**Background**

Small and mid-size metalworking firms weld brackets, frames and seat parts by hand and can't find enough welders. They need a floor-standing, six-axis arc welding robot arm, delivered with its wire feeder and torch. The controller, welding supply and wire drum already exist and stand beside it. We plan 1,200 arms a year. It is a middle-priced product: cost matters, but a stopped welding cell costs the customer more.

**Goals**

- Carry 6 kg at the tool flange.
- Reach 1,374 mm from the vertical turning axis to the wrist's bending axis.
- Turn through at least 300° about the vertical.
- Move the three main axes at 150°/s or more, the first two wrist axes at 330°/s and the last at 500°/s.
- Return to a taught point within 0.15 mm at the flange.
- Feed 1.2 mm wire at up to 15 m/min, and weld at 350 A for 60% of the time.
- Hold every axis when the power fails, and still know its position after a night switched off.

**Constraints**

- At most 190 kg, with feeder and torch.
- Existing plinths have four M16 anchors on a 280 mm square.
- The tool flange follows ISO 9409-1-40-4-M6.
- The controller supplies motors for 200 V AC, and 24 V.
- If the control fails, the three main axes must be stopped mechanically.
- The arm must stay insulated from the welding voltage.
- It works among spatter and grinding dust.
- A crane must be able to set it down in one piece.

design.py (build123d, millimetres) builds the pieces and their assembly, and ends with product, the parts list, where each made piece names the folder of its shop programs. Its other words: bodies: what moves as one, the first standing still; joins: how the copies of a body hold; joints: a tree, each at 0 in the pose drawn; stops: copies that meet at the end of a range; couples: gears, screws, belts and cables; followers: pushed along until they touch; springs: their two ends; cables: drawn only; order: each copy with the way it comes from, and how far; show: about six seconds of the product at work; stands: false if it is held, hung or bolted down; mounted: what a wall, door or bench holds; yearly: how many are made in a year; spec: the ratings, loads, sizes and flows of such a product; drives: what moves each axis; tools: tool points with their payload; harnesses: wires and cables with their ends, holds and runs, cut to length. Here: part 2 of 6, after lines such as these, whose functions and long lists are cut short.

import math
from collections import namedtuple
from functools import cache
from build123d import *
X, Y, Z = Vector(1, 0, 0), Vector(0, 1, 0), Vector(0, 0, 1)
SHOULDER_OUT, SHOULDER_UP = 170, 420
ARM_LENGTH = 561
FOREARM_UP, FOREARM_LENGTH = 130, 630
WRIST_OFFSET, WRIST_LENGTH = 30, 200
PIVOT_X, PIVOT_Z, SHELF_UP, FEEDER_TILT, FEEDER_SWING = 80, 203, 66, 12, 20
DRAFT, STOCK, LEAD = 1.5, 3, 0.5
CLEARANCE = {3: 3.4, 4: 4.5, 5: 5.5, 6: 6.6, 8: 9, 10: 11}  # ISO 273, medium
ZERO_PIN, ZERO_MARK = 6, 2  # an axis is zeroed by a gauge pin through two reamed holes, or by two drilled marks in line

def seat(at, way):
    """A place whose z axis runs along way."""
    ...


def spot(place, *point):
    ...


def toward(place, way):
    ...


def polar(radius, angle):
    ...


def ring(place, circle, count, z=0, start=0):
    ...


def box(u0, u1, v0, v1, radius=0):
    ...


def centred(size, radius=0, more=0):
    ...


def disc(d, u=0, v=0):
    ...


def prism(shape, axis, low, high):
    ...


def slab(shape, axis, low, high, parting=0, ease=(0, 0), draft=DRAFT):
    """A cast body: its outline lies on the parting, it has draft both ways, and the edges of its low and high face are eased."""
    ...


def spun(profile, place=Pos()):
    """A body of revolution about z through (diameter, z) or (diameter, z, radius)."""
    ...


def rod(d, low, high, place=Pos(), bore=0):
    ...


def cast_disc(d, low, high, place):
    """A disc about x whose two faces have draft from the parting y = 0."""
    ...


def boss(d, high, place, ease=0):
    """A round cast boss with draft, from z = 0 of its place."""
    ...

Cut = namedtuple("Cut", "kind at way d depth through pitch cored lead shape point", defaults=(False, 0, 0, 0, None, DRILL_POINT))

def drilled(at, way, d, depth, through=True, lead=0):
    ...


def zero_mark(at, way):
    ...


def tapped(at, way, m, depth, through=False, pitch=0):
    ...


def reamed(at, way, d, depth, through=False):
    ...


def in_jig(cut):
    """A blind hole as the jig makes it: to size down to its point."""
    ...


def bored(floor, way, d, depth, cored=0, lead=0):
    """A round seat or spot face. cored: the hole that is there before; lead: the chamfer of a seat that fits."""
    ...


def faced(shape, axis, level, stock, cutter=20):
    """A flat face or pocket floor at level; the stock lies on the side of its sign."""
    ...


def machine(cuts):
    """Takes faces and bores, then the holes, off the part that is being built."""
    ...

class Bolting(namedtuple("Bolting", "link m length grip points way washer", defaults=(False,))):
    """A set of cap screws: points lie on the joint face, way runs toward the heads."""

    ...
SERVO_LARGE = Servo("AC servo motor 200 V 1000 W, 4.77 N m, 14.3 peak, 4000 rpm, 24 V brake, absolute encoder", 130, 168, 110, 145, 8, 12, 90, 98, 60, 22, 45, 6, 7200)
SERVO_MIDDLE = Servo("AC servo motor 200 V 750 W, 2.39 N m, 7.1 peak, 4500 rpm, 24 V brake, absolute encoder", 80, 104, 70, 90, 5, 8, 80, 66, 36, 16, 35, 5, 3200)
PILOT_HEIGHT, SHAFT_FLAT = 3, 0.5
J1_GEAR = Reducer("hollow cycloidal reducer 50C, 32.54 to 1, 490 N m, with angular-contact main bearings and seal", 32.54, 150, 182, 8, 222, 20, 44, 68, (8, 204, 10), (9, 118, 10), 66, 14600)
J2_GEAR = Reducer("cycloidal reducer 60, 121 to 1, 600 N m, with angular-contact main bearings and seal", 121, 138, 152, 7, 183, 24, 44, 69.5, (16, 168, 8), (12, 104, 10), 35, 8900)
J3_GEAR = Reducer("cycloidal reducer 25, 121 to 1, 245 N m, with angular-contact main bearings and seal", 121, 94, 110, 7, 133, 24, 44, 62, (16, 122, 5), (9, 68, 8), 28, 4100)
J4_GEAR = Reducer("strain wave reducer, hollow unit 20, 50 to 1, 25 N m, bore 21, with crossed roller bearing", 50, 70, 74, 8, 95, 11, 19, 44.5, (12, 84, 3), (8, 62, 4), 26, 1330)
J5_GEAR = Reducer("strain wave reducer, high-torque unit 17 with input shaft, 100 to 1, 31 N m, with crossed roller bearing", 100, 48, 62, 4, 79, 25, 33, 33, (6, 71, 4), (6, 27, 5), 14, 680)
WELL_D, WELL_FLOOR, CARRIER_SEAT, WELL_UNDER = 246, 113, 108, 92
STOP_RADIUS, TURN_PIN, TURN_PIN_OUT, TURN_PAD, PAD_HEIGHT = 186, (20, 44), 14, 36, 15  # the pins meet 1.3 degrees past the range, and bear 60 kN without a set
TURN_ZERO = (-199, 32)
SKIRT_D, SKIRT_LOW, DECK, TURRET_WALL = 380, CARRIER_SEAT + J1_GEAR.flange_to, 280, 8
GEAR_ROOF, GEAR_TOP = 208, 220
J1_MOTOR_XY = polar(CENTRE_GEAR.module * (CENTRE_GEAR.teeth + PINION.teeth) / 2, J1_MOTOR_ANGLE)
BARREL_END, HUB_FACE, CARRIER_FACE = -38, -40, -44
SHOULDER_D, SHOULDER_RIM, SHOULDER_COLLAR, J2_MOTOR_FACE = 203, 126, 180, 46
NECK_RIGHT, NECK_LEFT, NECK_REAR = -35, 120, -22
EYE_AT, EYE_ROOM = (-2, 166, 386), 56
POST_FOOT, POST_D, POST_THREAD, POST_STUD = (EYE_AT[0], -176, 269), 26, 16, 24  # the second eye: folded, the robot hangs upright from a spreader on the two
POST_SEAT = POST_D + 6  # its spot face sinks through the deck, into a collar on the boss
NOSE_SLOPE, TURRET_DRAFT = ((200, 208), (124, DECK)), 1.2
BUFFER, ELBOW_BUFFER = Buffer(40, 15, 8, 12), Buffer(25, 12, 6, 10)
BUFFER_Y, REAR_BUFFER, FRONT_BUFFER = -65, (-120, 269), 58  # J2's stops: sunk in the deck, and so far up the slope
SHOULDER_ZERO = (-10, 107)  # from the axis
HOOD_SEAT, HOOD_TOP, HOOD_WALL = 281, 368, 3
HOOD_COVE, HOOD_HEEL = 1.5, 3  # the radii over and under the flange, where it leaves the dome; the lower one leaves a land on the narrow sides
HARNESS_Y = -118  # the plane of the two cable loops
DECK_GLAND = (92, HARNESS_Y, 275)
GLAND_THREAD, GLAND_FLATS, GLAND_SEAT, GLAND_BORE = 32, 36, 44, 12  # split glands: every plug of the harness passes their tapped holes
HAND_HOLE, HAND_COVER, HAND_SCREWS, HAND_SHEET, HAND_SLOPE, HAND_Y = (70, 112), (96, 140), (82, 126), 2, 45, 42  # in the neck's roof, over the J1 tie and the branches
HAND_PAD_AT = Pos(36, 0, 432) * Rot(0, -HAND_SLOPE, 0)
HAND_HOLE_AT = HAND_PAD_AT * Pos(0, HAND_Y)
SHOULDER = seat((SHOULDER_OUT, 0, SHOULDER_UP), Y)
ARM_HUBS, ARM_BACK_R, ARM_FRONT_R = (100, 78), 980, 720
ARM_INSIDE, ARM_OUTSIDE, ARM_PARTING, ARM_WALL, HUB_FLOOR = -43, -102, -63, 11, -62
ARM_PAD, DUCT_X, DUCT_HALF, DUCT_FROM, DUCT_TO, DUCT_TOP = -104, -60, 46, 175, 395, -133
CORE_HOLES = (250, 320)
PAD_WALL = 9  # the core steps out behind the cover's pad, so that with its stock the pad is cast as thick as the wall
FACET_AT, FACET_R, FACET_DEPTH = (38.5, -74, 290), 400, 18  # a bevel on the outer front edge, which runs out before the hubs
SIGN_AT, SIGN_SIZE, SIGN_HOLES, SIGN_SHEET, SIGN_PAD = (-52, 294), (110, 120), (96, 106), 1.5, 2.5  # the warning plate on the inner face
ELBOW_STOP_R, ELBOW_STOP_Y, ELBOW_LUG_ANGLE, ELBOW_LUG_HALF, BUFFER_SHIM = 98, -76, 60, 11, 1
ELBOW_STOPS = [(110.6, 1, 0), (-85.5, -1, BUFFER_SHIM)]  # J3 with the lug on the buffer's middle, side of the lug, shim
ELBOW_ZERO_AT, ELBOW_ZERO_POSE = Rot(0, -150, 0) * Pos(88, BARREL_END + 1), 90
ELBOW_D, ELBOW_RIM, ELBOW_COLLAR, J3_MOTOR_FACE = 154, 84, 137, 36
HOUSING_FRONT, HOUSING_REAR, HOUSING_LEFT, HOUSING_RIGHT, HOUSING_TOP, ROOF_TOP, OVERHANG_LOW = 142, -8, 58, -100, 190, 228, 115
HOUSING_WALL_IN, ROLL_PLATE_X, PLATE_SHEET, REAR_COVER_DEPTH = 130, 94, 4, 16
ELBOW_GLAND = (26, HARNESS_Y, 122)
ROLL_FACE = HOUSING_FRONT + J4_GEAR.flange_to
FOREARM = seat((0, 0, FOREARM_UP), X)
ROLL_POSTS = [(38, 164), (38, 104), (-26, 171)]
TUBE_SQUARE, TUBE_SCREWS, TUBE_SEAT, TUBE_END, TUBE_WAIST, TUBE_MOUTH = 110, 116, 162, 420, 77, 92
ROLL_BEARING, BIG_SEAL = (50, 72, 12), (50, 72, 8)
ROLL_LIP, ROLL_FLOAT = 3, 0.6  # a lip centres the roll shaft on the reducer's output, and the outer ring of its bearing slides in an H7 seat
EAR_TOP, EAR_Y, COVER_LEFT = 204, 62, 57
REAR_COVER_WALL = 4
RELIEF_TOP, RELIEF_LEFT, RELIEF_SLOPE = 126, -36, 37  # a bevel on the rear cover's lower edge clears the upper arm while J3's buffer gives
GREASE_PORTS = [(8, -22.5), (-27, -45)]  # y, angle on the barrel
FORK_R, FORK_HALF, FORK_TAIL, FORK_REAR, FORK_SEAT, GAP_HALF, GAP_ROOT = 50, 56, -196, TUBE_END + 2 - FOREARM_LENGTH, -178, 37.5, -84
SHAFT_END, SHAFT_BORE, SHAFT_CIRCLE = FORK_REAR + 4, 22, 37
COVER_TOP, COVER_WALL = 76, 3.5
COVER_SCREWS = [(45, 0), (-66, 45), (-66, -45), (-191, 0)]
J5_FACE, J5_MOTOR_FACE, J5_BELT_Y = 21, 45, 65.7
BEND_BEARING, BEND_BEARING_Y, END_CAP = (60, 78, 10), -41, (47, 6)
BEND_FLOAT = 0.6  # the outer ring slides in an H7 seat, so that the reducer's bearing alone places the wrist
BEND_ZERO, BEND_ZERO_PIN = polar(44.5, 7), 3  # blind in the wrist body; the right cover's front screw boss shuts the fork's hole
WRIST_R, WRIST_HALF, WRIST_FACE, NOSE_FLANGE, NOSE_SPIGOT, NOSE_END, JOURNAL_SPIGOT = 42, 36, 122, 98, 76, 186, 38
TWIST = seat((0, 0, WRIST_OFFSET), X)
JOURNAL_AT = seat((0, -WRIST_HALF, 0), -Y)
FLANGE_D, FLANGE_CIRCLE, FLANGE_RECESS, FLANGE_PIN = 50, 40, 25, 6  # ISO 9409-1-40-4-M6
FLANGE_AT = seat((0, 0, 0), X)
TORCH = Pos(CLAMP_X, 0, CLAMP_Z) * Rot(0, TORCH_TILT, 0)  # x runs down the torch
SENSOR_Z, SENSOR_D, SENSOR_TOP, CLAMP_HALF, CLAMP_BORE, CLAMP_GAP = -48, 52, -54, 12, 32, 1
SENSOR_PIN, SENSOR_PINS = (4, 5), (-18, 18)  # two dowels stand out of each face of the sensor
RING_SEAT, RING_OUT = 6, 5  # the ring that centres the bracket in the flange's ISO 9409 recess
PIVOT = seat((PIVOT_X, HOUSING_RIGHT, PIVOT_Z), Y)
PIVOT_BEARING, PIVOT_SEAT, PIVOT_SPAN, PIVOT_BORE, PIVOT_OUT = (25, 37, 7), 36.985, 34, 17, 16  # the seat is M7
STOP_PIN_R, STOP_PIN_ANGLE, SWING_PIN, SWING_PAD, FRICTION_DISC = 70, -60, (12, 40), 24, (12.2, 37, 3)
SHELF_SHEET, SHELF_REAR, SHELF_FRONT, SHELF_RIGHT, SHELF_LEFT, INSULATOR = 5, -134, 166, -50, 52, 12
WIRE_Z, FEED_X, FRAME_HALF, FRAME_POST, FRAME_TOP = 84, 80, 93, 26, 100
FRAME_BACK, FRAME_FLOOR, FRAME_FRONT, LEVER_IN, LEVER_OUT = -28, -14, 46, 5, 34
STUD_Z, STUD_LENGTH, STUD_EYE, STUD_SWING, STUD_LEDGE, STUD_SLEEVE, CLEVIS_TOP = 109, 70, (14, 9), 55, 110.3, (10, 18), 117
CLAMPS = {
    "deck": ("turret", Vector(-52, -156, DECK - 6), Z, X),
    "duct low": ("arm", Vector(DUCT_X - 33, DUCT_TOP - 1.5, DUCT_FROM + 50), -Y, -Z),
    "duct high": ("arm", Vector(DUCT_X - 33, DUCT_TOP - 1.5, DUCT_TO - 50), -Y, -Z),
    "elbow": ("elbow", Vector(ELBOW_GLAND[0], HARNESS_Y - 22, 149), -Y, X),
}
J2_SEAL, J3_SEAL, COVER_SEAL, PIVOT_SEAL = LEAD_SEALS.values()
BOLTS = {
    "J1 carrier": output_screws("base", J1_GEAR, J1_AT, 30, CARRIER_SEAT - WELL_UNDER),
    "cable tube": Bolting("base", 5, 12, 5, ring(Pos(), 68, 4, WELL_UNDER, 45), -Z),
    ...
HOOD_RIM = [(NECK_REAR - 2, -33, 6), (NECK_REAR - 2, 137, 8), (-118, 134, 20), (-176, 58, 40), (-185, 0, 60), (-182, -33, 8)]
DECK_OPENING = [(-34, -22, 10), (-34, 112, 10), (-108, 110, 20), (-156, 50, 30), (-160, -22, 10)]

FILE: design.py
def turret_body(wall):
    """Skirt and neck; with a wall, the room inside them."""
    with BuildPart() as neck:
        add(slab([(186 - wall, 205), (266 - wall, 398), (170, 470 - wall), (104, 488 - 1.4 * wall), (NECK_REAR + wall, 366 - 0.4 * wall, 16), (NECK_REAR + wall, 205)], "y", NECK_RIGHT + wall, 186))
        add(prism([(290, -60), (290, NECK_LEFT - wall), (72 - wall / 2, NECK_LEFT - wall, 40), (0, 176 - 1.4 * wall), (-40, 176 - 1.4 * wall), (-40, -60)], "z", 200, 500), mode=Mode.INTERSECT)
        add(spun([(0, 212), (368 - 2 * wall, 212), (600 - 2 * wall, 392), (600, 500), (0, 500)], Rot(0, 0, 180)), mode=Mode.INTERSECT)
    low = SKIRT_LOW + 12 if wall else SKIRT_LOW - 5.5
    (toe, toe_z), (knee, _) = NOSE_SLOPE
    with BuildPart() as body:
        add(slab([(-200, low), (toe, low), (toe, toe_z - 1.4 * wall), (knee - wall / 2, DECK - wall, 30), (-200, DECK - wall)], "y", -200, 200, draft=TURRET_DRAFT))
        add(spun([(0, 140), (SKIRT_D - 2 * wall, 140), (SKIRT_D - 2 * wall, DECK - wall - 10, 14), (SKIRT_D - 2 * wall - 24, DECK - wall + 2), (0, DECK - wall + 2)]), mode=Mode.INTERSECT)
        add(neck.part)
    return body.part


def buffer_seats():
    toe, knee = [Vector(x, 0, z) for x, z in NOSE_SLOPE]
    uphill = (knee - toe).normalized()
    return [Pos(REAR_BUFFER[0], BUFFER_Y, REAR_BUFFER[1]), Location(Plane(toe + uphill * FRONT_BUFFER, x_dir=uphill, z_dir=Y.cross(uphill))) * Rot(-TURRET_DRAFT, 0, 0) * Pos(0, -BUFFER_Y)]


BUFFERS_AT = buffer_seats()


def barrel(d, rim, place):
    """A joint's cast barrel, widest on the parting."""
    slope = 2 * math.tan(math.radians(DRAFT))
    return spun([(0, BARREL_END), (d + slope * BARREL_END, BARREL_END, 2), (d, 0), (d - slope * rim, rim, 3), (0, rim)], place)


@cache
def turret_skin():
    with BuildPart() as rim:
        add(prism([(0, -33), (0, 137), *HOOD_RIM[2:]], "z", DECK - 12, DECK + 10))
        add(slab(box(-200, 10, DECK - 20, HOOD_SEAT + 5), "y", -40, 150), mode=Mode.INTERSECT)
    with BuildPart() as skin:
        add(turret_body(0))
        add(rim.part)
        add(barrel(SHOULDER_D, SHOULDER_RIM, SHOULDER))
        add(slab(box(NECK_REAR + 5, 18, 262, EYE_AT[2] + 6, 8), "y", 120, 180, ease=(0, 4)))  # post of the eye bolt
        add(slab(box(NECK_REAR + 1, 22, 262, EYE_AT[2] + 10, 8), "y", -20, 150))
        add(slab(box(112, 176, 490, 535, 4), "y", BARREL_END + 2, 2, ease=(2, 0)))  # zero pin block
        add(HAND_PAD_AT * slab(box(-HAND_COVER[0] / 2 - 3, HAND_COVER[0] / 2 + 3, -16, 5), "y", HAND_Y - HAND_COVER[1] / 2 - 2, HAND_Y + HAND_COVER[1] / 2 + 2))  # rim of the hand hole
        add(slab(box(160, STOP_RADIUS + 20, SKIRT_LOW - 4.5, 194, 4), "y", -23, 23, ease=(3, 3)))  # stop lug
        add(slab(box(TURN_ZERO[0] - 9, -176, SKIRT_LOW - 4.5, 169, 4), "y", -8, TURN_ZERO[1] + 10, ease=(2, 2)))  # zero lug
    return skin.part


@cache
def turret_room():
    with BuildPart() as room:
        add(turret_body(TURRET_WALL))
        add(rod(232, 150, GEAR_TOP + 2), mode=Mode.SUBTRACT)  # gear case
        add(rod(112, 150, GEAR_TOP + 2, Pos(*J1_MOTOR_XY)), mode=Mode.SUBTRACT)
        add(rod(SHOULDER_D - 8, BARREL_END, SHOULDER_RIM, SHOULDER), mode=Mode.SUBTRACT)
        add(rod(44, 150, 194, Pos(STOP_RADIUS, 0)), mode=Mode.SUBTRACT)
        add([rod(BUFFER.d + 20, -7, 12, BUFFERS_AT[0]), rod(POST_SEAT + 12, -7, 12, Pos(*POST_FOOT)), rod(EYE_ROOM + 12, -7, 40, Pos(*EYE_AT))], mode=Mode.SUBTRACT)
        add(rod(34, -POST_STUD - 20, 0, Pos(*POST_FOOT)), mode=Mode.SUBTRACT)
        add([rod(22, -BUFFER.stud - 11, 0, place) for place in BUFFERS_AT], mode=Mode.SUBTRACT)
        add(rod(18, -11, 0, Pos(CLAMPS["deck"][1])), mode=Mode.SUBTRACT)
        add([rod(18, HOOD_SEAT - 20, HOOD_SEAT, Pos(x, y)) for x, y, _ in BOLTS["hood"].points], mode=Mode.SUBTRACT)
        add(rod(30, EYE_AT[2] - 40, EYE_AT[2] + 20, Pos(*EYE_AT[:2])), mode=Mode.SUBTRACT)
        add(prism(DECK_OPENING, "z", DECK - 25, HOOD_SEAT + 6))
        add(HAND_HOLE_AT * prism(centred(HAND_HOLE, 18), "z", -22, 6))
        add(rod(J2_SEAL.hole + 12, -20, 0, J2_SEAL.at), mode=Mode.SUBTRACT)
        add(rod(J2_SEAL.hole, -24, 1, J2_SEAL.at))  # way for the J2 leads
        add(spun([(0, SKIRT_LOW - 8), (J1_GEAR.body_d - 6, SKIRT_LOW - 8), (J1_GEAR.body_d - 6, GEAR_ROOF, 3), (50, GEAR_ROOF), (50, GEAR_TOP + 4), (0, GEAR_TOP + 4)]))
        add(rod(SERVO_MIDDLE.pilot - 8, 181, GEAR_TOP + 4, Pos(*J1_MOTOR_XY)))
        add([rod(14, GEAR_ROOF - 4, GEAR_ROOF + 1, Pos(p.X, p.Y)) for p in BOLTS["J1 motor"].points], mode=Mode.SUBTRACT)  # the motor's taps stay blind
        add(joint_core(J2_GEAR, J2_MOTOR_FACE, SHOULDER_COLLAR, SHOULDER_RIM, SHOULDER))
        add(grease_way(J2_GEAR, TURRET_PORTS[0], SHOULDER_D))
    return room.part


def input_seal(gear):
    return {35: (35, 52, 7), 28: (28, 40, 7)}[gear.hub]


def joint_core(gear, motor_face, collar, rim, place):
    """The cored hollow of a barrel: the reducer's side, the wall's hole and the motor's collar."""
    flange, floor = CARRIER_FACE + gear.flange_to - STOCK, CARRIER_FACE + gear.length + 2 - STOCK
    return spun([(0, BARREL_END - 1), (gear.flange_d - 4, BARREL_END - 1), (gear.flange_d - 4, flange), (gear.body_d - 6, flange), (gear.body_d - 6, floor), (gear.hub, floor),
                 (gear.hub, motor_face + 2), (collar - 2, motor_face + 2, 3), (collar, rim + 1), (0, rim + 1)], place)


def joint_cuts(gear, servo, motor_face, place):
    flange, floor, (_, seal_d, seal_width) = CARRIER_FACE + gear.flange_to, CARRIER_FACE + gear.length + 2, input_seal(gear)
    return [
        bored(spot(place, 0, 0, flange), -Y, gear.flange_d + 2, flange - BARREL_END, gear.body_d - 6),
        bored(spot(place, 0, 0, floor), -Y, gear.body_d, floor - flange, gear.hub, LEAD),
        bored(spot(place, 0, 0, floor + seal_width), -Y, seal_d, seal_width, gear.hub, LEAD),
        bored(spot(place, 0, 0, motor_face), -Y, gear.hub + 6, motor_face - floor - seal_width, gear.hub),
        bored(spot(place, 0, 0, motor_face), Y, servo.corner + 3, STOCK, gear.hub),
        bored(spot(place, 0, 0, motor_face - PILOT_HEIGHT - 1), Y, servo.pilot, PILOT_HEIGHT + 1, gear.hub, LEAD),
    ]


def grease_ports(centre, d, turn=0):
    """Mouth and outward way of a barrel's grease inlet, and of the drain behind the reducer's own seal."""
    ways = [Vector(polar(1, a + turn)[0], 0, polar(1, a + turn)[1]) for _, a in GREASE_PORTS]
    return [(Vector(centre) + Y * y + way * (d / 2), way) for (y, _), way in zip(GREASE_PORTS, ways)]


def grease_way(gear, port, barrel_d):
    """A cored groove in the reducer's seat, from the inlet to the room behind the reducer."""
    at, way = port
    return rod(12, -1.5, CARRIER_FACE + gear.length + 1 - at.Y, seat(at - way * ((barrel_d - gear.body_d) / 2 + 2), Y))


TURRET_PORTS, ELBOW_PORTS = grease_ports(SHOULDER.position, SHOULDER_D, 67.5)[:1], grease_ports((0, 0, 0), ELBOW_D)
J1_PORT, HUB_PORTS = (Vector(-80, -14, GEAR_TOP + 2), Z), [(Vector(0, HUB_FLOOR, z), -Y) for z in (0, ARM_LENGTH)]  # J1's filler and the outlets of J2 and J3
DRAIN_HOLES = [drilled((x, y, SKIRT_LOW), -Z, 8, 15) for x, y in ((-142, -10), (-72, 103))]


def turret_cuts():
    hand_seat = faced(centred((HAND_COVER[0] + 8, HAND_COVER[1] + 30), 10), "z", 0, 8)
    return [
        hand_seat._replace(at=HAND_HOLE_AT.position, way=toward(HAND_HOLE_AT, Z), shape=HAND_HOLE_AT * hand_seat.shape),
        faced(box(-215, 215, -215, 215), "z", SKIRT_LOW, -6),
        bored((0, 0, CARRIER_SEAT + J1_GEAR.length + 1), -Z, J1_GEAR.body_d, J1_GEAR.length + 1 - J1_GEAR.flange_to, J1_GEAR.body_d - 6, 2 * LEAD),
        faced(box(-205, NECK_REAR - 1, -55, 158), "z", HOOD_SEAT, 6),
        bored((*J1_MOTOR_XY, GEAR_TOP), Z, SERVO_MIDDLE.corner + 2, STOCK, SERVO_MIDDLE.pilot - 8),
        bored((*J1_MOTOR_XY, GEAR_TOP - PILOT_HEIGHT - 1), Z, SERVO_MIDDLE.pilot, PILOT_HEIGHT + 1, SERVO_MIDDLE.pilot - 8, LEAD),
        bored((0, 0, GEAR_ROOF + BIG_SEAL[2]), -Z, BIG_SEAL[1], BIG_SEAL[2], 50, LEAD),
        bored((0, 0, GEAR_TOP + 3), -Z, 56, GEAR_TOP + 3 - GEAR_ROOF - BIG_SEAL[2], 50),
        bored(EYE_AT, Z, EYE_ROOM, 30), bored(POST_FOOT, Z, POST_SEAT, 9), bored(BUFFERS_AT[0].position, Z, BUFFER.d + 8, DECK - REAR_BUFFER[1]),
        bored(DECK_GLAND, Z, GLAND_SEAT, 4), bored(CLAMPS["deck"][1] + Y * 10, Z, 48, 5), *BOLTS["clamp deck"].taps(11),
        *joint_cuts(J2_GEAR, SERVO_LARGE, J2_MOTOR_FACE, SHOULDER),
        tapped(EYE_AT, Z, 12, 24), tapped(POST_FOOT, Z, POST_THREAD, POST_STUD + 3, pitch=1.5), *[tapped(place.position, toward(place, Z), 8, BUFFER.stud + 2) for place in BUFFERS_AT],
        reamed((*TURN_ZERO, SKIRT_LOW), -Z, ZERO_PIN, 17, through=True), reamed((SHOULDER_OUT + SHOULDER_ZERO[0], BARREL_END + 2, SHOULDER_UP + SHOULDER_ZERO[1]), -Y, ZERO_PIN, -BARREL_END, through=True),
        tapped(DECK_GLAND, Z, GLAND_THREAD, 8, through=True, pitch=1.5),
        in_jig(reamed((STOP_RADIUS, 0, SKIRT_LOW), -Z, TURN_PIN[0], TURN_PIN[1] - TURN_PIN_OUT)), *DRAIN_HOLES,
        *[tapped(at, way, 10, 11, pitch=1) for at, way in TURRET_PORTS], *[drilled(at, way, 4, 26) for at, way in TURRET_PORTS], tapped(*J1_PORT, 10, GEAR_TOP + 3 - GEAR_ROOF, through=True, pitch=1),
        *[cut for name in ("J1 case", "J1 motor", "J2 case", "J2 motor", "hood", "hand cover", "turret tie") for cut in BOLTS[name].taps()],
    ]


def make_turret():
    with BuildPart() as turret:
        add(turret_skin())
        add(turret_room(), mode=Mode.SUBTRACT)
        machine(turret_cuts())
    return turret.part


def hood_dome(wall):
    """The hood's dome; with a wall, the room under it."""
    plan = [(NECK_REAR - 3 - wall, -32 + wall, 20 - wall), (NECK_REAR - 3 - wall, 120 - wall, 20 - wall), (-109 + 0.5 * wall, 116 - wall, 30 - wall), (-163 + wall, 46 - 0.3 * wall, 50 - wall), (-168 + wall, -32 + wall, 20 - wall)]
    with BuildPart() as dome:
        add(slab(plan, "z", HOOD_SEAT, HOOD_TOP + 5, draft=2))
        add(prism([(0, HOOD_SEAT), (0, HOOD_TOP - wall), (-108, HOOD_TOP - wall, 40 - wall), (-190, HOOD_TOP - 50 - 1.2 * wall), (-190, HOOD_SEAT)], "y", -50, 150), mode=Mode.INTERSECT)
        fillet([e for e in dome.edges() if e.bounding_box().min.Z > HOOD_SEAT + 20 and any(abs(f.normal_at().Z) < 0.1 for f in dome.faces() if e in f.edges())], 12 - wall)
    return dome.part


def blended_dome(wall, radius):
    """The dome, rounded into the plane of its flange."""
    level = HOOD_SEAT + HOOD_WALL - wall
    with BuildPart() as form:
        add(prism(disc(2 * SKIRT_D), "z", HOOD_SEAT - HOOD_WALL, level))
        add(hood_dome(wall))
        fillet(form.faces().filter_by(Plane.XY).sort_by(Axis.Z)[1].inner_wires()[0].edges(), radius)
    return form.part


def hood_skin():
    with BuildPart() as skin:
        add(slab(HOOD_RIM, "z", HOOD_SEAT, HOOD_TOP + 5))
        add(blended_dome(0, HOOD_COVE), mode=Mode.INTERSECT)
    return skin.part


def hood_room():
    return blended_dome(HOOD_WALL, HOOD_HEEL)


def make_turret_hood():
    with BuildPart() as hood:
        add(hood_skin())
        add(hood_room(), mode=Mode.SUBTRACT)
        machine(BOLTS["hood"].holes())
    return hood.part


# ---------------------------------------------------------------- upper arm
def arm_outline(inset=0):
    """Two hubs, joined by a convex back and a hollow front."""
    low, high = Vector(0, 0), Vector(0, ARM_LENGTH)
    r0, r1 = [r - inset for r in ARM_HUBS]
    sides = []
    for radius, way in ((ARM_BACK_R - inset, -1), (ARM_FRONT_R + inset, 1)):
        a, b = radius + way * r0, radius + way * r1
        v = (a * a - b * b + ARM_LENGTH ** 2) / (2 * ARM_LENGTH)
        centre = Vector(math.sqrt(a * a - v * v), v)
        sides.append([centre + (p - centre).normalized() * radius for p in (low, (low + high) / 2, high)])
    back, front = sides
    arcs = [back, (back[2], high + Vector(0, r1), front[2]), front[::-1], (front[0], low - Vector(0, r0), back[0])]
    return Face(Wire([Edge.make_three_point_arc(*arc) for arc in arcs]))


def elbow_stop(angle, side, shim):
    """The cast seat of a J3 buffer, and the place on it."""
    place, level = Pos(0, 0, ARM_LENGTH) * Rot(0, -ELBOW_LUG_ANGLE - angle, 0), ELBOW_LUG_HALF + ELBOW_BUFFER.height + shim
    foot = level - (ARM_PARTING - ELBOW_STOP_Y) * math.tan(math.radians(DRAFT))
    gusset = [(u, side * v, radius) for u, v, radius in ((66, foot, 0), (112, foot, 2), (104, 42, 10), (84, 72, 0), (60, 60, 0))]
    return place * slab(gusset, "y", ELBOW_STOP_Y - 16, ELBOW_STOP_Y + 20, ARM_PARTING), place * seat((ELBOW_STOP_R, ELBOW_STOP_Y, side * level), Z * -side) * Rot(-side * DRAFT, 0, 0)


def arm_facet(wall=0):
    radius, high = FACET_R + 1.2 * wall, FACET_AT[1] - ARM_OUTSIDE
    return spun([(0, -high), (2 * (radius - FACET_DEPTH), -high), (2 * (radius + 2 * FACET_DEPTH), 2 * high), (0, 2 * high)], seat(Vector(FACET_AT) + X * FACET_R, -Y))


BUFFER_SEATS, ELBOW_BUFFERS_AT = zip(*[elbow_stop(*stop) for stop in ELBOW_STOPS])


@cache
def upper_arm_skin():
    with BuildPart() as skin:
        add(slab(arm_outline(), "y", ARM_OUTSIDE, ARM_INSIDE, ARM_PARTING, (9, 9)))
        add(arm_facet(), mode=Mode.SUBTRACT)
        for r, z in zip(ARM_HUBS, (0, ARM_LENGTH)):
            add(boss(2 * r - 5, 12, seat((0, HUB_FACE - 10, z), Y)))
            add(boss(2 * r - 24, 5, seat((0, ARM_PAD + 3, z), -Y)))
            add(boss(2 * r - 44, HUB_FLOOR - ARM_PAD + 1, seat((0, ARM_PAD - 3, z), Y), 6), mode=Mode.SUBTRACT)
        for pad, high in ((box(-112, 8, 230, 358, 5), SIGN_PAD), (box(-4, 42, 438, 474, 3), 1.5), (box(-18, 38, 112, 153, 3), 1.5)):  # plate pads
            add(slab(pad, "y", ARM_INSIDE - 1, ARM_INSIDE + high, ARM_PARTING, draft=20))
        add(BUFFER_SEATS)
        add(slab(box(DUCT_X - DUCT_HALF - 2, DUCT_X + DUCT_HALF + 2, DUCT_FROM - 2, DUCT_TO + 2, 10), "y", ARM_PAD - 2, ARM_OUTSIDE + 1, draft=10))
    return skin.part

@cache
def upper_arm_room():
    with BuildPart() as room:
        add(slab(arm_outline(ARM_WALL), "y", ARM_OUTSIDE + ARM_WALL, ARM_INSIDE - ARM_WALL, ARM_PARTING, (5, 5)))
        add(arm_facet(ARM_WALL), mode=Mode.SUBTRACT)
        add(slab(box(DUCT_X - DUCT_HALF + 2, DUCT_X + DUCT_HALF - 2, DUCT_FROM + 2, DUCT_TO - 2, 12), "y", ARM_PAD + PAD_WALL, ARM_OUTSIDE + ARM_WALL, ease=(5, 0), draft=45))
        add([rod(2 * r - 16, ARM_OUTSIDE, 0, seat((0, 0, z), Y)) for r, z in zip(ARM_HUBS, (0, ARM_LENGTH))], mode=Mode.SUBTRACT)
        add([rod(44, ARM_PAD - 3, ARM_PARTING, seat((DUCT_X, 0, z), Y)) for z in CORE_HOLES])
    return room.part


USER_TAPS = [tapped((-66, y, z), way, 8, ARM_WALL, through=True) for y, way in ((ARM_INSIDE, Y), (ARM_OUTSIDE, -Y)) for z in (150, 428)]  # for the user's equipment
PAD_TAPS = [tapped((x + side * 14, ARM_INSIDE + 1.5, z), Y, 4, 6) for x, z in ((19, 456), (10, 130)) for side in (-1, 1)]
WARNING_PLATE_AT = seat((SIGN_AT[0], ARM_INSIDE + SIGN_PAD, SIGN_AT[1]), Y)
SIGN_CORNERS = [(u * SIGN_HOLES[0] / 2, v * SIGN_HOLES[1] / 2) for u in (-1, 1) for v in (-1, 1)]
SIGN_SCREWS = Bolting("arm", 3, 6, SIGN_SHEET, [spot(WARNING_PLATE_AT, *p) for p in SIGN_CORNERS], Y)


def upper_arm_cuts():
    cuts = [faced(box(DUCT_X - DUCT_HALF - 15, DUCT_X + DUCT_HALF + 15, DUCT_FROM - 15, DUCT_TO + 15), "y", ARM_PAD, -STOCK)]
    for gear, r, z in zip((J2_GEAR, J3_GEAR), ARM_HUBS, (0, ARM_LENGTH)):
        cuts += [bored((0, HUB_FACE, z), Y, 2 * r + 4, STOCK), bored((0, CARRIER_FACE, z), Y, gear.out_d, HUB_FACE - CARRIER_FACE, lead=LEAD),
                 bored((0, ARM_PAD, z), -Y, 2 * r - 18, STOCK, 2 * r - 48), bored((0, HUB_FLOOR, z), -Y, gear.out[1] + 24, STOCK)]
    cuts += [tapped(at, way, 10, CARRIER_FACE - HUB_FLOOR, through=True, pitch=1) for at, way in HUB_PORTS]
    zero = (Pos(0, 0, ARM_LENGTH) * Rot(0, -ELBOW_ZERO_POSE, 0) * ELBOW_ZERO_AT).position
    cuts += [*[tapped(place.position, toward(place, Z), ELBOW_BUFFER.m, ELBOW_BUFFER.stud + 2) for place in ELBOW_BUFFERS_AT],
             *[in_jig(reamed((x, ARM_INSIDE, z), Y, ZERO_PIN, 6)) for x, z in (SHOULDER_ZERO, (zero.X, zero.Z))]]
    return cuts + USER_TAPS + PAD_TAPS + SIGN_SCREWS.taps() + BOLTS["J2 carrier"].holes() + BOLTS["J3 carrier"].holes() + [cut for name in ("duct", "saddle arm low", "saddle arm middle", "saddle arm high") for cut in BOLTS[name].taps(PAD_WALL)]


def make_upper_arm():
    with BuildPart() as arm:
        add(upper_arm_skin())
        add(upper_arm_room(), mode=Mode.SUBTRACT)
        machine(upper_arm_cuts())
    return arm.part


@cache
def arm_cover_skin():
    return slab(box(DUCT_X - DUCT_HALF, DUCT_X + DUCT_HALF, DUCT_FROM, DUCT_TO, 9), "y", DUCT_TOP - 1.5, ARM_PAD + 2, ease=(4, 0), draft=3)


def arm_cover_room():
    return prism([(DUCT_X - 29, ARM_PAD + 3), (DUCT_X - 26, DUCT_TOP + 4, 8), (DUCT_X + 26, DUCT_TOP + 4, 8), (DUCT_X + 29, ARM_PAD + 3)], "z", DUCT_FROM - 1, DUCT_TO + 1)


def arm_cover_cuts():
    return [faced(box(DUCT_X - DUCT_HALF - 12, DUCT_X + DUCT_HALF + 12, DUCT_FROM - 12, DUCT_TO + 12), "y", ARM_PAD, STOCK), *BOLTS["duct"].holes(23),
            *BOLTS["clamp duct low"].taps(), *BOLTS["clamp duct high"].taps()]


def make_arm_cover():
    with BuildPart() as cover:
        add(arm_cover_skin())
        add(arm_cover_room(), mode=Mode.SUBTRACT)
        machine(arm_cover_cuts())
    return cover.part


# ---------------------------------------------------------------- elbow housing
HOUSING_ROOM = [(51, 92, 16), (51, 182, 16), (-93, 182, 16), (-93, 123, 16), (-31, 123, 5), (-31, 92, 8)]
STOP_PIN = Vector(PIVOT_X + polar(STOP_PIN_R, STOP_PIN_ANGLE)[0], HOUSING_RIGHT - PIVOT_OUT + FRICTION_DISC[2], PIVOT_Z + polar(STOP_PIN_R, STOP_PIN_ANGLE)[1])
SWING_STOP_AT = seat(STOP_PIN, -Y)
ROOF_LEFT, ROOF_PLUG = 44, 22
PIVOT_CORE = 28  # the pivot's boss is cast hollow
BELT_WINDOW, BELT_WINDOW_AT = 37, seat((HOUSING_FRONT, -75, 155), X)  # through it the roll belt is led onto its motor pulley, levered tight and measured


@cache
def elbow_housing_skin():
    front, rear, lug = HOUSING_FRONT + 5, HOUSING_REAR - 5, ELBOW_LUG_HALF + (BARREL_END + 3 - ELBOW_STOP_Y) * math.tan(math.radians(DRAFT))
    with BuildPart() as skin:
        add(slab([(front, HOUSING_TOP, 8), (rear, HOUSING_TOP, 8), (rear, 84, 6), (-2, 74), (-2, 0), (70, 0), (106, 62, 30), (front, 71, 8)], "y", HOUSING_RIGHT, HOUSING_LEFT))
        add(slab([(-30, OVERHANG_LOW), (70, OVERHANG_LOW, 20), (120, 102, 20), (160, 102), (160, -20), (-30, -20)], "y", HOUSING_RIGHT - 1, -57, draft=-DRAFT), mode=Mode.SUBTRACT)  # the arm's hub turns under here
        add(slab([(-30, OVERHANG_LOW - 1), (66, OVERHANG_LOW - 1, 30), (116, 64), (116, -20), (-30, -20)], "y", -58, BARREL_END + 1, draft=-DRAFT), mode=Mode.SUBTRACT)
        add(barrel(ELBOW_D, ELBOW_RIM, seat((0, 0, 0), Y)))
        add(slab([(146, 172, 9), (122, ROOF_TOP, 14), (30, ROOF_TOP, 14), (HOUSING_REAR + 1, EAR_TOP + 4, 9), (HOUSING_REAR + 1, 172, 9)], "y", -52, ROOF_LEFT, ease=(7, 7)))
        add(spun([(0, -20), (62, -20, 4), (64, 0), (59, 2 - HOUSING_RIGHT), (0, 2 - HOUSING_RIGHT)], seat((PIVOT_X, 0, PIVOT_Z), -Y)))
        add(slab(box(0, 52, ELBOW_GLAND[2] - 3, 186, 9), "y", HARNESS_Y - 22, HOUSING_RIGHT + 1, ease=(6, 0)))  # cable entry
        add(slab(box(30, 76, 76, 130, 5), "y", HOUSING_LEFT - 1, HOUSING_LEFT + 8, ease=(0, 2), draft=8))  # equipment pad
        add(slab(box(-6, 14, 84, 134, 4), "y", HOUSING_LEFT - 1, HOUSING_LEFT + 12, ease=(0, 2)))  # clamp pad
        add(slab(box(HOUSING_FRONT - 14, front - 2, 76, HOUSING_TOP - 3, 7), "y", HOUSING_LEFT - 1, HOUSING_LEFT + 5, ease=(0, 2)))  # rib of the front flange
        add(boss(FRICTION_DISC[1] + 4, PIVOT_OUT, SWING_STOP_AT * Pos(0, 0, 2 - PIVOT_OUT)))
        add(Rot(0, -ELBOW_LUG_ANGLE, 0) * slab([(84, -lug, 5), (114, -lug), (144, -lug - 14), (144, lug + 14), (114, lug), (84, lug, 5)], "y", ELBOW_STOP_Y - 18, BARREL_END + 3))  # stop lug
        add(ELBOW_ZERO_AT * slab([(-20, -18), (9, -8, 5), (9, 8, 5), (-20, 18)], "y", 0, 1 - BARREL_END, -1 - BARREL_END))  # zero lug
    return skin.part


@cache
def elbow_housing_room():
    with BuildPart() as room:
        add(prism(HOUSING_ROOM, "x", HOUSING_REAR - 6, HOUSING_WALL_IN))
        add(prism(box(-50, -25, 104, 130, 6), "x", ROLL_PLATE_X + 2, HOUSING_WALL_IN))  # room for the belt
        add(prism([(HOUSING_WALL_IN, 180), (115, ROOF_TOP - 8, 8), (32, ROOF_TOP - 8, 8), (2, EAR_TOP - 1, 6), (2, 175)], "y", -45, ROOF_LEFT - 8))
        add(rod(56, -1, 54, PIVOT), mode=Mode.SUBTRACT)
        add(rod(PIVOT_CORE, -STOCK, 58, PIVOT))
        add([rod(16, ROLL_PLATE_X - 2, HOUSING_FRONT, seat((0, y, z), X)) for y, z in ROLL_POSTS], mode=Mode.SUBTRACT)
        add([rod(20, -26, 0, seat(p, X)) for p in BOLTS["tube"].points], mode=Mode.SUBTRACT)
        add(prism(box(7, 45, ELBOW_GLAND[2] + 8, 179, 6), "y", HARNESS_Y - GLAND_THREAD / 2 - 0.5, -90))
        add(rod(16, -11, 0, seat(CLAMPS["elbow"][1], -Y)), mode=Mode.SUBTRACT)
        add(rod(J4_GEAR.body_d - 6, 112, HOUSING_FRONT + 6, FOREARM))
        add(joint_core(J3_GEAR, J3_MOTOR_FACE, ELBOW_COLLAR, ELBOW_RIM, seat((0, 0, 0), Y)))
        add(grease_way(J3_GEAR, ELBOW_PORTS[0], ELBOW_D))
        add(prism([(30, 44, 3), (51, 44), (51, 80, 3), (18, 80, 3), (18, 67, 3)], "x", 2, 52))  # way for the J3 leads, in which their plugs can turn
        add([rod(J3_SEAL.hole, -11, 1, J3_SEAL.at), rod(J3_SEAL.hole + 7, 0, 20, J3_SEAL.at)])
    return room.part


def elbow_housing_cuts():
    return [
        faced(box(HOUSING_RIGHT - 14, HOUSING_LEFT + 14, 56, HOUSING_TOP + 14), "x", HOUSING_FRONT, 6),
        faced(box(HOUSING_RIGHT - 14, HOUSING_LEFT + 14, 79, HOUSING_TOP + 14), "x", HOUSING_REAR, -6),
        bored((ROLL_FACE - J4_GEAR.length - 1, 0, FOREARM_UP), X, J4_GEAR.body_d, J4_GEAR.length + 1 - J4_GEAR.flange_to, J4_GEAR.body_d - 6, LEAD),
        *joint_cuts(J3_GEAR, SERVO_MIDDLE, J3_MOTOR_FACE, seat((0, 0, 0), Y)),
        *[bored(p, -X, 20, STOCK) for p in BOLTS["roll plate"].points],
        bored(PIVOT.position, -Y, 62, STOCK),
        bored(spot(PIVOT, 0, 0, PIVOT_SPAN), -Y, PIVOT_SEAT, PIVOT_SPAN, PIVOT_CORE, LEAD),
        bored(spot(PIVOT, 0, 0, 57), -Y, 34, 57 - PIVOT_SPAN, PIVOT_CORE),
        bored((PIVOT_X, ROOF_LEFT - 10, PIVOT_Z), Y, ROOF_PLUG, 10, lead=LEAD),
        bored(ELBOW_GLAND, -Z, GLAND_SEAT, 8), *BOLTS["clamp elbow"].taps(11),
        bored(spot(BELT_WINDOW_AT, 0, 0, HOUSING_WALL_IN - HOUSING_FRONT - 1), X, BELT_WINDOW, HOUSING_FRONT - HOUSING_WALL_IN + 1, lead=LEAD),
        tapped(ELBOW_GLAND, -Z, GLAND_THREAD, 9, through=True, pitch=1.5),
        *[tapped((x, HOUSING_LEFT + high, z + side * 13), Y, 5, 8) for x, high, z in ((53, 8, 103), (4, 12, 109)) for side in (-1, 1)],  # for the user's equipment
        bored(STOP_PIN, -Y, FRICTION_DISC[1] + 8, STOCK), tapped(STOP_PIN, -Y, 10, 20, through=True), reamed(ELBOW_ZERO_AT.position, -Y, ZERO_PIN, 1 - BARREL_END, through=True),
        *[tapped(at, way, 10, 10 if k else 11, through=bool(k), pitch=1) for k, (at, way) in enumerate(ELBOW_PORTS)], drilled(*ELBOW_PORTS[0], 4, 24),
        *[cut for name in ("J3 case", "J3 motor", "J4 case", "tube", "roll plate", "rear cover", "retainer", "saddle edge", "saddle front") for cut in BOLTS[name].taps()],
    ]


def make_elbow_housing():
    with BuildPart() as housing:
        add(elbow_housing_skin())
        add(elbow_housing_room(), mode=Mode.SUBTRACT)
        machine(elbow_housing_cuts())
    return housing.part


def rear_cover_outline(w):
    return [(COVER_LEFT - w, 86 + w, 7), (COVER_LEFT - w, 188 - w, 7), (-99 + w, 188 - w, 7), (-99 + w, 117 + w, 7), (-37 + w, 117 + w, 6 + w), (-37 + w, 86 + w, 7)]


def rear_cover_relief(wall=0):
    back, more = HOUSING_REAR - REAR_COVER_DEPTH, wall / math.cos(math.radians(RELIEF_SLOPE))
    return slab(box(HOUSING_RIGHT - REAR_COVER_DEPTH, RELIEF_LEFT + more, 80, RELIEF_TOP + more), "x", back, HOUSING_REAR, back, draft=RELIEF_SLOPE)


@cache
def rear_cover_skin():
    back, rim = HOUSING_REAR - REAR_COVER_DEPTH, HOUSING_REAR + 2
    with BuildPart() as skin:
        add(slab(rear_cover_outline(0), "x", back, rim, ease=(4, 0), draft=2))
        add(rear_cover_relief(), mode=Mode.SUBTRACT)
        add(slab([(8, 184), (ROOF_LEFT, 184), (ROOF_LEFT, EAR_TOP, 5), (30, EAR_TOP, 7)], "x", back + 2, rim, draft=2))  # the roof's end
        add(slab([(EAR_Y - 7, 168), (EAR_Y + STOCK, 182, 4), (EAR_Y + STOCK, EAR_TOP, 3), (EAR_Y - 7, EAR_TOP, 3), (EAR_Y - 7, 187), (ROOF_LEFT + 4, 187)],
                 "x", back + 2, rim, draft=2))  # ear for the valve's leads, outside the swing of the feeder's lip
    return skin.part


def rear_cover_room():
    with BuildPart() as room:
        add(slab(rear_cover_outline(5), "x", HOUSING_REAR - REAR_COVER_DEPTH + REAR_COVER_WALL, HOUSING_REAR + 3, ease=(3, 0), draft=2))
        add(rear_cover_relief(REAR_COVER_WALL), mode=Mode.SUBTRACT)
        fillet(room.edges(Select.NEW).group_by(Axis.X)[0], 3)
        add([boss(17, REAR_COVER_DEPTH, seat((HOUSING_REAR - REAR_COVER_DEPTH + 3, y, z), X)) for _, y, z in BOLTS["rear cover"].points], mode=Mode.SUBTRACT)
    return room.part


def rear_cover_cuts():
    return [faced(box(-112, 70, 72, EAR_TOP + 12), "x", HOUSING_REAR, STOCK), *BOLTS["rear cover"].holes(REAR_COVER_DEPTH - 7),
            bored(spot(COVER_SEAL.at, 0, 0, -5), -X, COVER_SEAL.hole, 5, lead=LEAD), faced(box(HOUSING_REAR - REAR_COVER_DEPTH - 12, HOUSING_REAR + 12, 160, EAR_TOP + 12), "y", EAR_Y, STOCK + 1), *BOLTS["saddle ear"].taps(7)]


def make_rear_cover():
    with BuildPart() as cover:
        add(rear_cover_skin())
        add(rear_cover_room(), mode=Mode.SUBTRACT)
        machine(rear_cover_cuts())
    return cover.part


# ---------------------------------------------------------------- forearm tube
TUBE_FLARE = [(142, 166), (116, 186), (96, 215), (84, 255), (TUBE_WAIST, 315), (80, 365), (87, 402)]


@cache
def forearm_tube_skin():
    half, start, end = TUBE_SQUARE / 2, HOUSING_FRONT - 4, TUBE_END + 3
    with BuildPart() as trunk:
        with BuildSketch(Plane.XZ):
            with BuildLine():
                flare = Spline(*[(d / 2, x) for d, x in TUBE_FLARE])
                Polyline(flare @ 1, (TUBE_MOUTH / 2, 406), (TUBE_MOUTH / 2, end + 1), (0, end + 1), (0, start - 1), (TUBE_FLARE[0][0] / 2, start - 1), flare @ 0)
            make_face()
        revolve(axis=Axis.Z)
    with BuildPart() as scallops:  # for the screws
        for y in (-1, 1):
            for z in (-1, 1):
                add(prism([(32 * y, FOREARM_UP + 32 * z, 10), (62 * y, FOREARM_UP + 31 * z), (62 * y, FOREARM_UP + 62 * z), (31 * y, FOREARM_UP + 62 * z)], "x", TUBE_SEAT, 260))
        add(slab(box(start, TUBE_SEAT + 4, -70, 70), "z", FOREARM_UP - 70, FOREARM_UP + 70, FOREARM_UP), mode=Mode.SUBTRACT)
    with BuildPart() as skin:
        add(FOREARM * trunk.part)
        add(slab(box(start, end, -half, half), "z", FOREARM_UP - half, FOREARM_UP + half, FOREARM_UP), mode=Mode.INTERSECT)
        add(scallops.part, mode=Mode.SUBTRACT)
        add(slab(box(380, end - 2, -11, 11, 3), "z", FOREARM_UP + 34, FOREARM_UP + 48, ease=(0, 1.5), draft=3))  # zero mark pad
    return skin.part


@cache
def forearm_tube_room():
    return spun([(0, HOUSING_FRONT - 5), (90, HOUSING_FRONT - 5), (90, 153), (82, 157), (78, 215), (69, 260), (64, 315), (64, 380), (60, 392), (60, TUBE_END + 4), (0, TUBE_END + 4)], FOREARM)


def forearm_tube_cuts():
    seat_x = TUBE_END - BIG_SEAL[2] - ROLL_BEARING[2] - 2 * ROLL_FLOAT
    return [
        faced(box(-70, 70, FOREARM_UP - 70, FOREARM_UP + 70), "x", HOUSING_FRONT, -5),
        bored((HOUSING_FRONT + 13, 0, FOREARM_UP), -X, J4_GEAR.flange_d, 13, 80, LEAD),
        bored((TUBE_END, 0, FOREARM_UP), X, 104, 4, 60),
        bored((seat_x, 0, FOREARM_UP), X, ROLL_BEARING[1], TUBE_END - seat_x, 60, LEAD),
        bored((seat_x - 3, 0, FOREARM_UP), X, 67, 3, 60),
        zero_mark((TUBE_END - 5, 0, FOREARM_UP + 48), Z),
        *[Cut("back", p, -X, 56, 5) for p in ring(FOREARM, 157, 4, TUBE_SEAT + 5, 45)],
        *[drilled(p, -X, CLEARANCE[8], BOLTS["tube"].grip + 3) for p in BOLTS["tube"].points],
    ]


def make_forearm_tube():
    with BuildPart() as tube:
        add(forearm_tube_skin())
        add(forearm_tube_room(), mode=Mode.SUBTRACT)
        machine(forearm_tube_cuts())
    return tube.part


# ---------------------------------------------------------------- wrist fork
def fork_outline(inset=0):
    with BuildSketch() as side:
        with Locations(((FORK_R + FORK_TAIL) / 2, 0)):
            SlotOverall(FORK_R - FORK_TAIL - 2 * inset, 2 * (FORK_R - inset))
    return side.face()


@cache
def wrist_fork_skin():
    with BuildPart() as skin:
        add(slab(fork_outline(-1), "y", -FORK_HALF - 2, FORK_HALF + 2))
        add(spun([(0, FORK_REAR - 4), (TUBE_MOUTH, FORK_REAR - 2), (TUBE_MOUTH, -196), (TUBE_MOUTH + 6, -150), (0, -150)], FLANGE_AT))
    return skin.part


@cache
def wrist_fork_room():
    with BuildPart() as room:
        add(prism([(FORK_SEAT + 2, -42, 26), (GAP_ROOT - END_CAP[1], -42, 6), (GAP_ROOT - END_CAP[1], 42, 6), (FORK_SEAT + 2, 42, 26)], "y", -FORK_HALF - 3, FORK_HALF + 3))
        add([prism(box(-126, -85, 25 * side, 45 * side, 4), "y", 28, J5_MOTOR_FACE + 2) for side in (-1, 1)], mode=Mode.SUBTRACT)  # ledges of the motor plate
        add(prism(box(GAP_ROOT, 70, -GAP_HALF, GAP_HALF, 4), "z", -FORK_R - 4, FORK_R + 4))
    return room.part


def wrist_fork_cuts():
    flange_seat, side = J5_FACE + J5_GEAR.flange_from, box(FORK_TAIL - 14, FORK_R + 14, -FORK_R - 14, FORK_R + 14)
    return [
        faced(side, "y", FORK_HALF, STOCK), faced(side, "y", -FORK_HALF, -STOCK),
        bored((0, flange_seat, 0), Y, J5_GEAR.flange_d + 1, FORK_HALF - flange_seat),
        bored((0, GAP_HALF - 1, 0), Y, J5_GEAR.body_d, flange_seat - GAP_HALF + 1, lead=LEAD),
        bored((0, BEND_BEARING_Y + BEND_FLOAT, 0), -Y, BEND_BEARING[1], FORK_HALF + BEND_BEARING_Y + BEND_FLOAT, lead=LEAD),
        bored((0, 1 - GAP_HALF, 0), -Y, 73, -BEND_BEARING_Y - GAP_HALF + 1),
        faced(box(-141, GAP_ROOT - 5, -41, 41, 6), "y", J5_MOTOR_FACE, FORK_HALF - J5_MOTOR_FACE, 12),
        *[faced(box(FORK_SEAT, FORK_SEAT + 24, -34, 34, 10), "y", -way, way * (FORK_HALF + 1)) for way in (1, -1)],
        bored((FORK_REAR, 0, 0), -X, 100, 5),
        bored((SHAFT_END, 0, 0), -X, ROLL_BEARING[0], SHAFT_END - FORK_REAR, lead=LEAD),
        drilled((SHAFT_END, 0, 0), -X, SHAFT_BORE, FORK_SEAT - SHAFT_END + 2),
        bored((GAP_ROOT - END_CAP[1] - 1, 0, 0), X, END_CAP[0], END_CAP[1] + 1),
        reamed((BEND_ZERO[0], -FORK_HALF, BEND_ZERO[1]), -Y, BEND_ZERO_PIN, FORK_HALF - GAP_HALF, through=True), zero_mark((FORK_REAR + 4, 0, TUBE_MOUTH / 2), Z),
        *BOLTS["J5 case"].taps(flange_seat - GAP_HALF), *[drilled(p, -X, CLEARANCE[5], BOLTS["fork"].grip + 2) for p in BOLTS["fork"].points],
        *[cut for name in ("left cover", "right cover", "bend plate", "saddle fork") for cut in BOLTS[name].taps()],
    ]


def make_wrist_fork():
    with BuildPart() as fork:
        add(wrist_fork_skin())
        add(wrist_fork_room(), mode=Mode.SUBTRACT)
        machine(wrist_fork_cuts())
    return fork.part


@cache
def fork_cover_skin(wall=0):
    with BuildPart() as skin:
        add(slab(fork_outline(0.5 + wall), "y", FORK_HALF - 2 - wall, COVER_TOP - wall, draft=4))
        chamfer(skin.faces().sort_by(Axis.Y)[-1].edges(), 12 - wall / 2)
        fillet(skin.faces().sort_by(Axis.Y)[-1].edges(), 10 - wall)
    return skin.part


def fork_cover_room():
    with BuildPart() as room:
        add(fork_cover_skin(COVER_WALL))
        add([boss(20, 26, seat((x, COVER_TOP, z), -Y)) for x, z in COVER_SCREWS], mode=Mode.SUBTRACT)
    return room.part


def fork_cover_cuts():
    return [faced(box(FORK_TAIL - 14, FORK_R + 14, -FORK_R - 14, FORK_R + 14), "y", FORK_HALF, -STOCK), *BOLTS["left cover"].holes(),
            *[bored(p, Y, 12, 16) for p in BOLTS["left cover"].heads()]]


def make_fork_cover():
    with BuildPart() as cover:
        add(fork_cover_skin())
        add(fork_cover_room(), mode=Mode.SUBTRACT)
        machine(fork_cover_cuts())
    return cover.part


# ---------------------------------------------------------------- wrist body
WRIST_BORE, WRIST_BOSS = 58, (82, WRIST_OFFSET + 1)


@cache
def wrist_body_skin():
    low, high = WRIST_OFFSET - WRIST_R, WRIST_OFFSET + WRIST_R
    with BuildPart() as skin:
        add(slab([(-20, low, 18), (WRIST_FACE + 20, low, 18), (WRIST_FACE + 20, high, 18), (44, high, 30), (-20, 30, 18)], "y", 1 - WRIST_HALF, WRIST_HALF - 1, ease=(16, 16)))
        split(bisect_by=Plane.YZ.offset(WRIST_FACE - 4), keep=Keep.BOTTOM)
        add(spun([(0, -WRIST_HALF - 2), (2 * WRIST_R - 2, -WRIST_HALF - 2), (2 * WRIST_R, 0), (2 * WRIST_R - 2, WRIST_HALF - 0.8, 2), (0, WRIST_HALF - 0.8)], seat((0, 0, 0), Y)))
        add(cast_disc(NOSE_FLANGE, WRIST_FACE - 13.5, WRIST_FACE + 3.5, Pos(0, 0, WRIST_OFFSET)))
        add(slab([(72, 11, 4), (WRIST_FACE - 6, 8, 4), (WRIST_FACE - 6, 52, 4), (72, 52, 4), (62, 42, 4), (62, 23, 4)], "y", -WRIST_HALF - 3, WRIST_HALF + 3, ease=(2, 2)))  # side pads
        add([boss(24, 4, seat((WRIST_BOSS[0], side * (WRIST_HALF + 1), WRIST_BOSS[1]), Y * side), 1) for side in (-1, 1)])
    return skin.part


@cache
def wrist_body_room():
    with BuildPart() as room:
        add(spun([(0, 36), (WRIST_BORE, 36, 3), (WRIST_BORE, WRIST_FACE + 5), (0, WRIST_FACE + 5)], TWIST))
        add(prism([(-17, -17, 14), (20, -17, 10), (50, 10), (50, 50), (22, 46, 10), (-17, 20, 14)], "y", -24, 10))
        add(rod(JOURNAL_SPIGOT - 6, -20, 3, JOURNAL_AT))
    return room.part


def wrist_body_cuts():
    floor = J5_FACE - BOLTS["J5 output"].grip
    return [
        bored((0, J5_FACE + 3, 0), Y, J5_GEAR.body_d + 2, WRIST_HALF - J5_FACE - 2),
        bored((0, J5_FACE, 0), Y, J5_GEAR.out_d, 3, lead=LEAD),
        bored(JOURNAL_AT.position, -Y, 2 * WRIST_R + 4, STOCK, JOURNAL_SPIGOT - 6),
        bored((0, floor, 0), -Y, JOURNAL_SPIGOT, floor + WRIST_HALF, lead=LEAD),
        bored(spot(TWIST, 0, 0, WRIST_FACE), X, NOSE_FLANGE + 6, 5, WRIST_BORE),
        bored(spot(TWIST, 0, 0, WRIST_FACE - 3.5), X, NOSE_SPIGOT, 3.5, WRIST_BORE, LEAD),
        *[bored((WRIST_BOSS[0], side * (WRIST_HALF + 3.5), WRIST_BOSS[1]), Y * side, 14, 2) for side in (-1, 1)],
        reamed((BEND_ZERO[0], 1 - WRIST_HALF, BEND_ZERO[1]), -Y, BEND_ZERO_PIN, 5),
        *[drilled(p, Y, CLEARANCE[5], BOLTS["J5 output"].grip + 2) for p in BOLTS["J5 output"].points], *BOLTS["journal"].taps(), *BOLTS["nose"].taps(),
    ]


def make_wrist_body():
    with BuildPart() as wrist:
        add(wrist_body_skin())
        add(wrist_body_room(), mode=Mode.SUBTRACT)
        machine(wrist_body_cuts())
    return wrist.part


# ---------------------------------------------------------------- torch holder
HOLDER_D, HOLDER_THICK = 66, 20
SENSOR_AT = TORCH * seat((SENSOR_TOP, 0, SENSOR_Z), X)


@cache
def torch_bracket_skin():
    with BuildPart() as skin:
        add(cast_disc(HOLDER_D, -STOCK, HOLDER_THICK, Pos()))
        add(slab([(2, 26, 5), (2, 70, 16), (40, 103, 8), (58, 105, 5), (53, 87, 5), (19, 57, 10), (19, 26, 5)], "y", -16, 16, ease=(4, 4)))
        add(cast_disc(SENSOR_D, -15, STOCK, TORCH * Pos(SENSOR_TOP, 0, SENSOR_Z)))
    return skin.part


def sensor_pin_holes(level, way):
    return [reamed(spot(TORCH, level, 0, SENSOR_Z + z), toward(TORCH, way), SENSOR_PIN[0], SENSOR_PIN[1] + 1) for z in SENSOR_PINS]


def torch_bracket_cuts():
    return [bored((0, 0, 0), -X, HOLDER_D + 6, 5), bored(SENSOR_AT.position, toward(TORCH, X), SENSOR_D + 4, 12), reamed((0, 0, FLANGE_CIRCLE / 2), -X, FLANGE_PIN, 7),
            bored((RING_SEAT, 0, 0), -X, FLANGE_RECESS, RING_SEAT, lead=LEAD), *sensor_pin_holes(SENSOR_TOP, X), *BOLTS["holder"].holes(10), *BOLTS["sensor top"].holes(6)]


def make_torch_bracket():
    with BuildPart() as bracket:
        add(torch_bracket_skin())
        machine(torch_bracket_cuts())
    return bracket.part


# ---------------------------------------------------------------- feeder frame
@cache
def feeder_frame_skin():
    left, right, inner, back = FEED_X - FRAME_HALF, FEED_X + FRAME_HALF + 4, FRAME_HALF - FRAME_POST, FRAME_BACK - 2
    with BuildPart() as skin:
        add(slab(box(left, right, INSULATOR - 4, FRAME_TOP + 1, 5), "y", back, FRAME_FRONT + 2, back))
        add(slab(box(FEED_X - inner, FEED_X + inner, 24, 130, 8), "y", FRAME_FLOOR + 2, FRAME_FRONT + 3, FRAME_FRONT + 3, (3, 0)), mode=Mode.SUBTRACT)
        add(slab([(FEED_X - 60, 90), (FEED_X + 60, 90), (FEED_X + 20, 153, 8), (FEED_X - 20, 153, 8)], "y", back, FRAME_FLOOR + 2, back))
        add(slab([(FEED_X - 24, 118, 8), (FEED_X + 24, 118, 8), (FEED_X + 24, 133, 8), (FEED_X, 153, 8), (FEED_X - 24, 133, 8)], "y", FRAME_FLOOR, LEVER_IN + 2, back))  # boss of the levers
        for x0, x1 in ((left, FEED_X - inner - 1), (FEED_X + inner + 1, right)):  # clevises of the studs
            add(slab(box(x0, x1, FRAME_TOP - 20, CLEVIS_TOP, 5), "y", back, LEVER_OUT, back))
    return skin.part
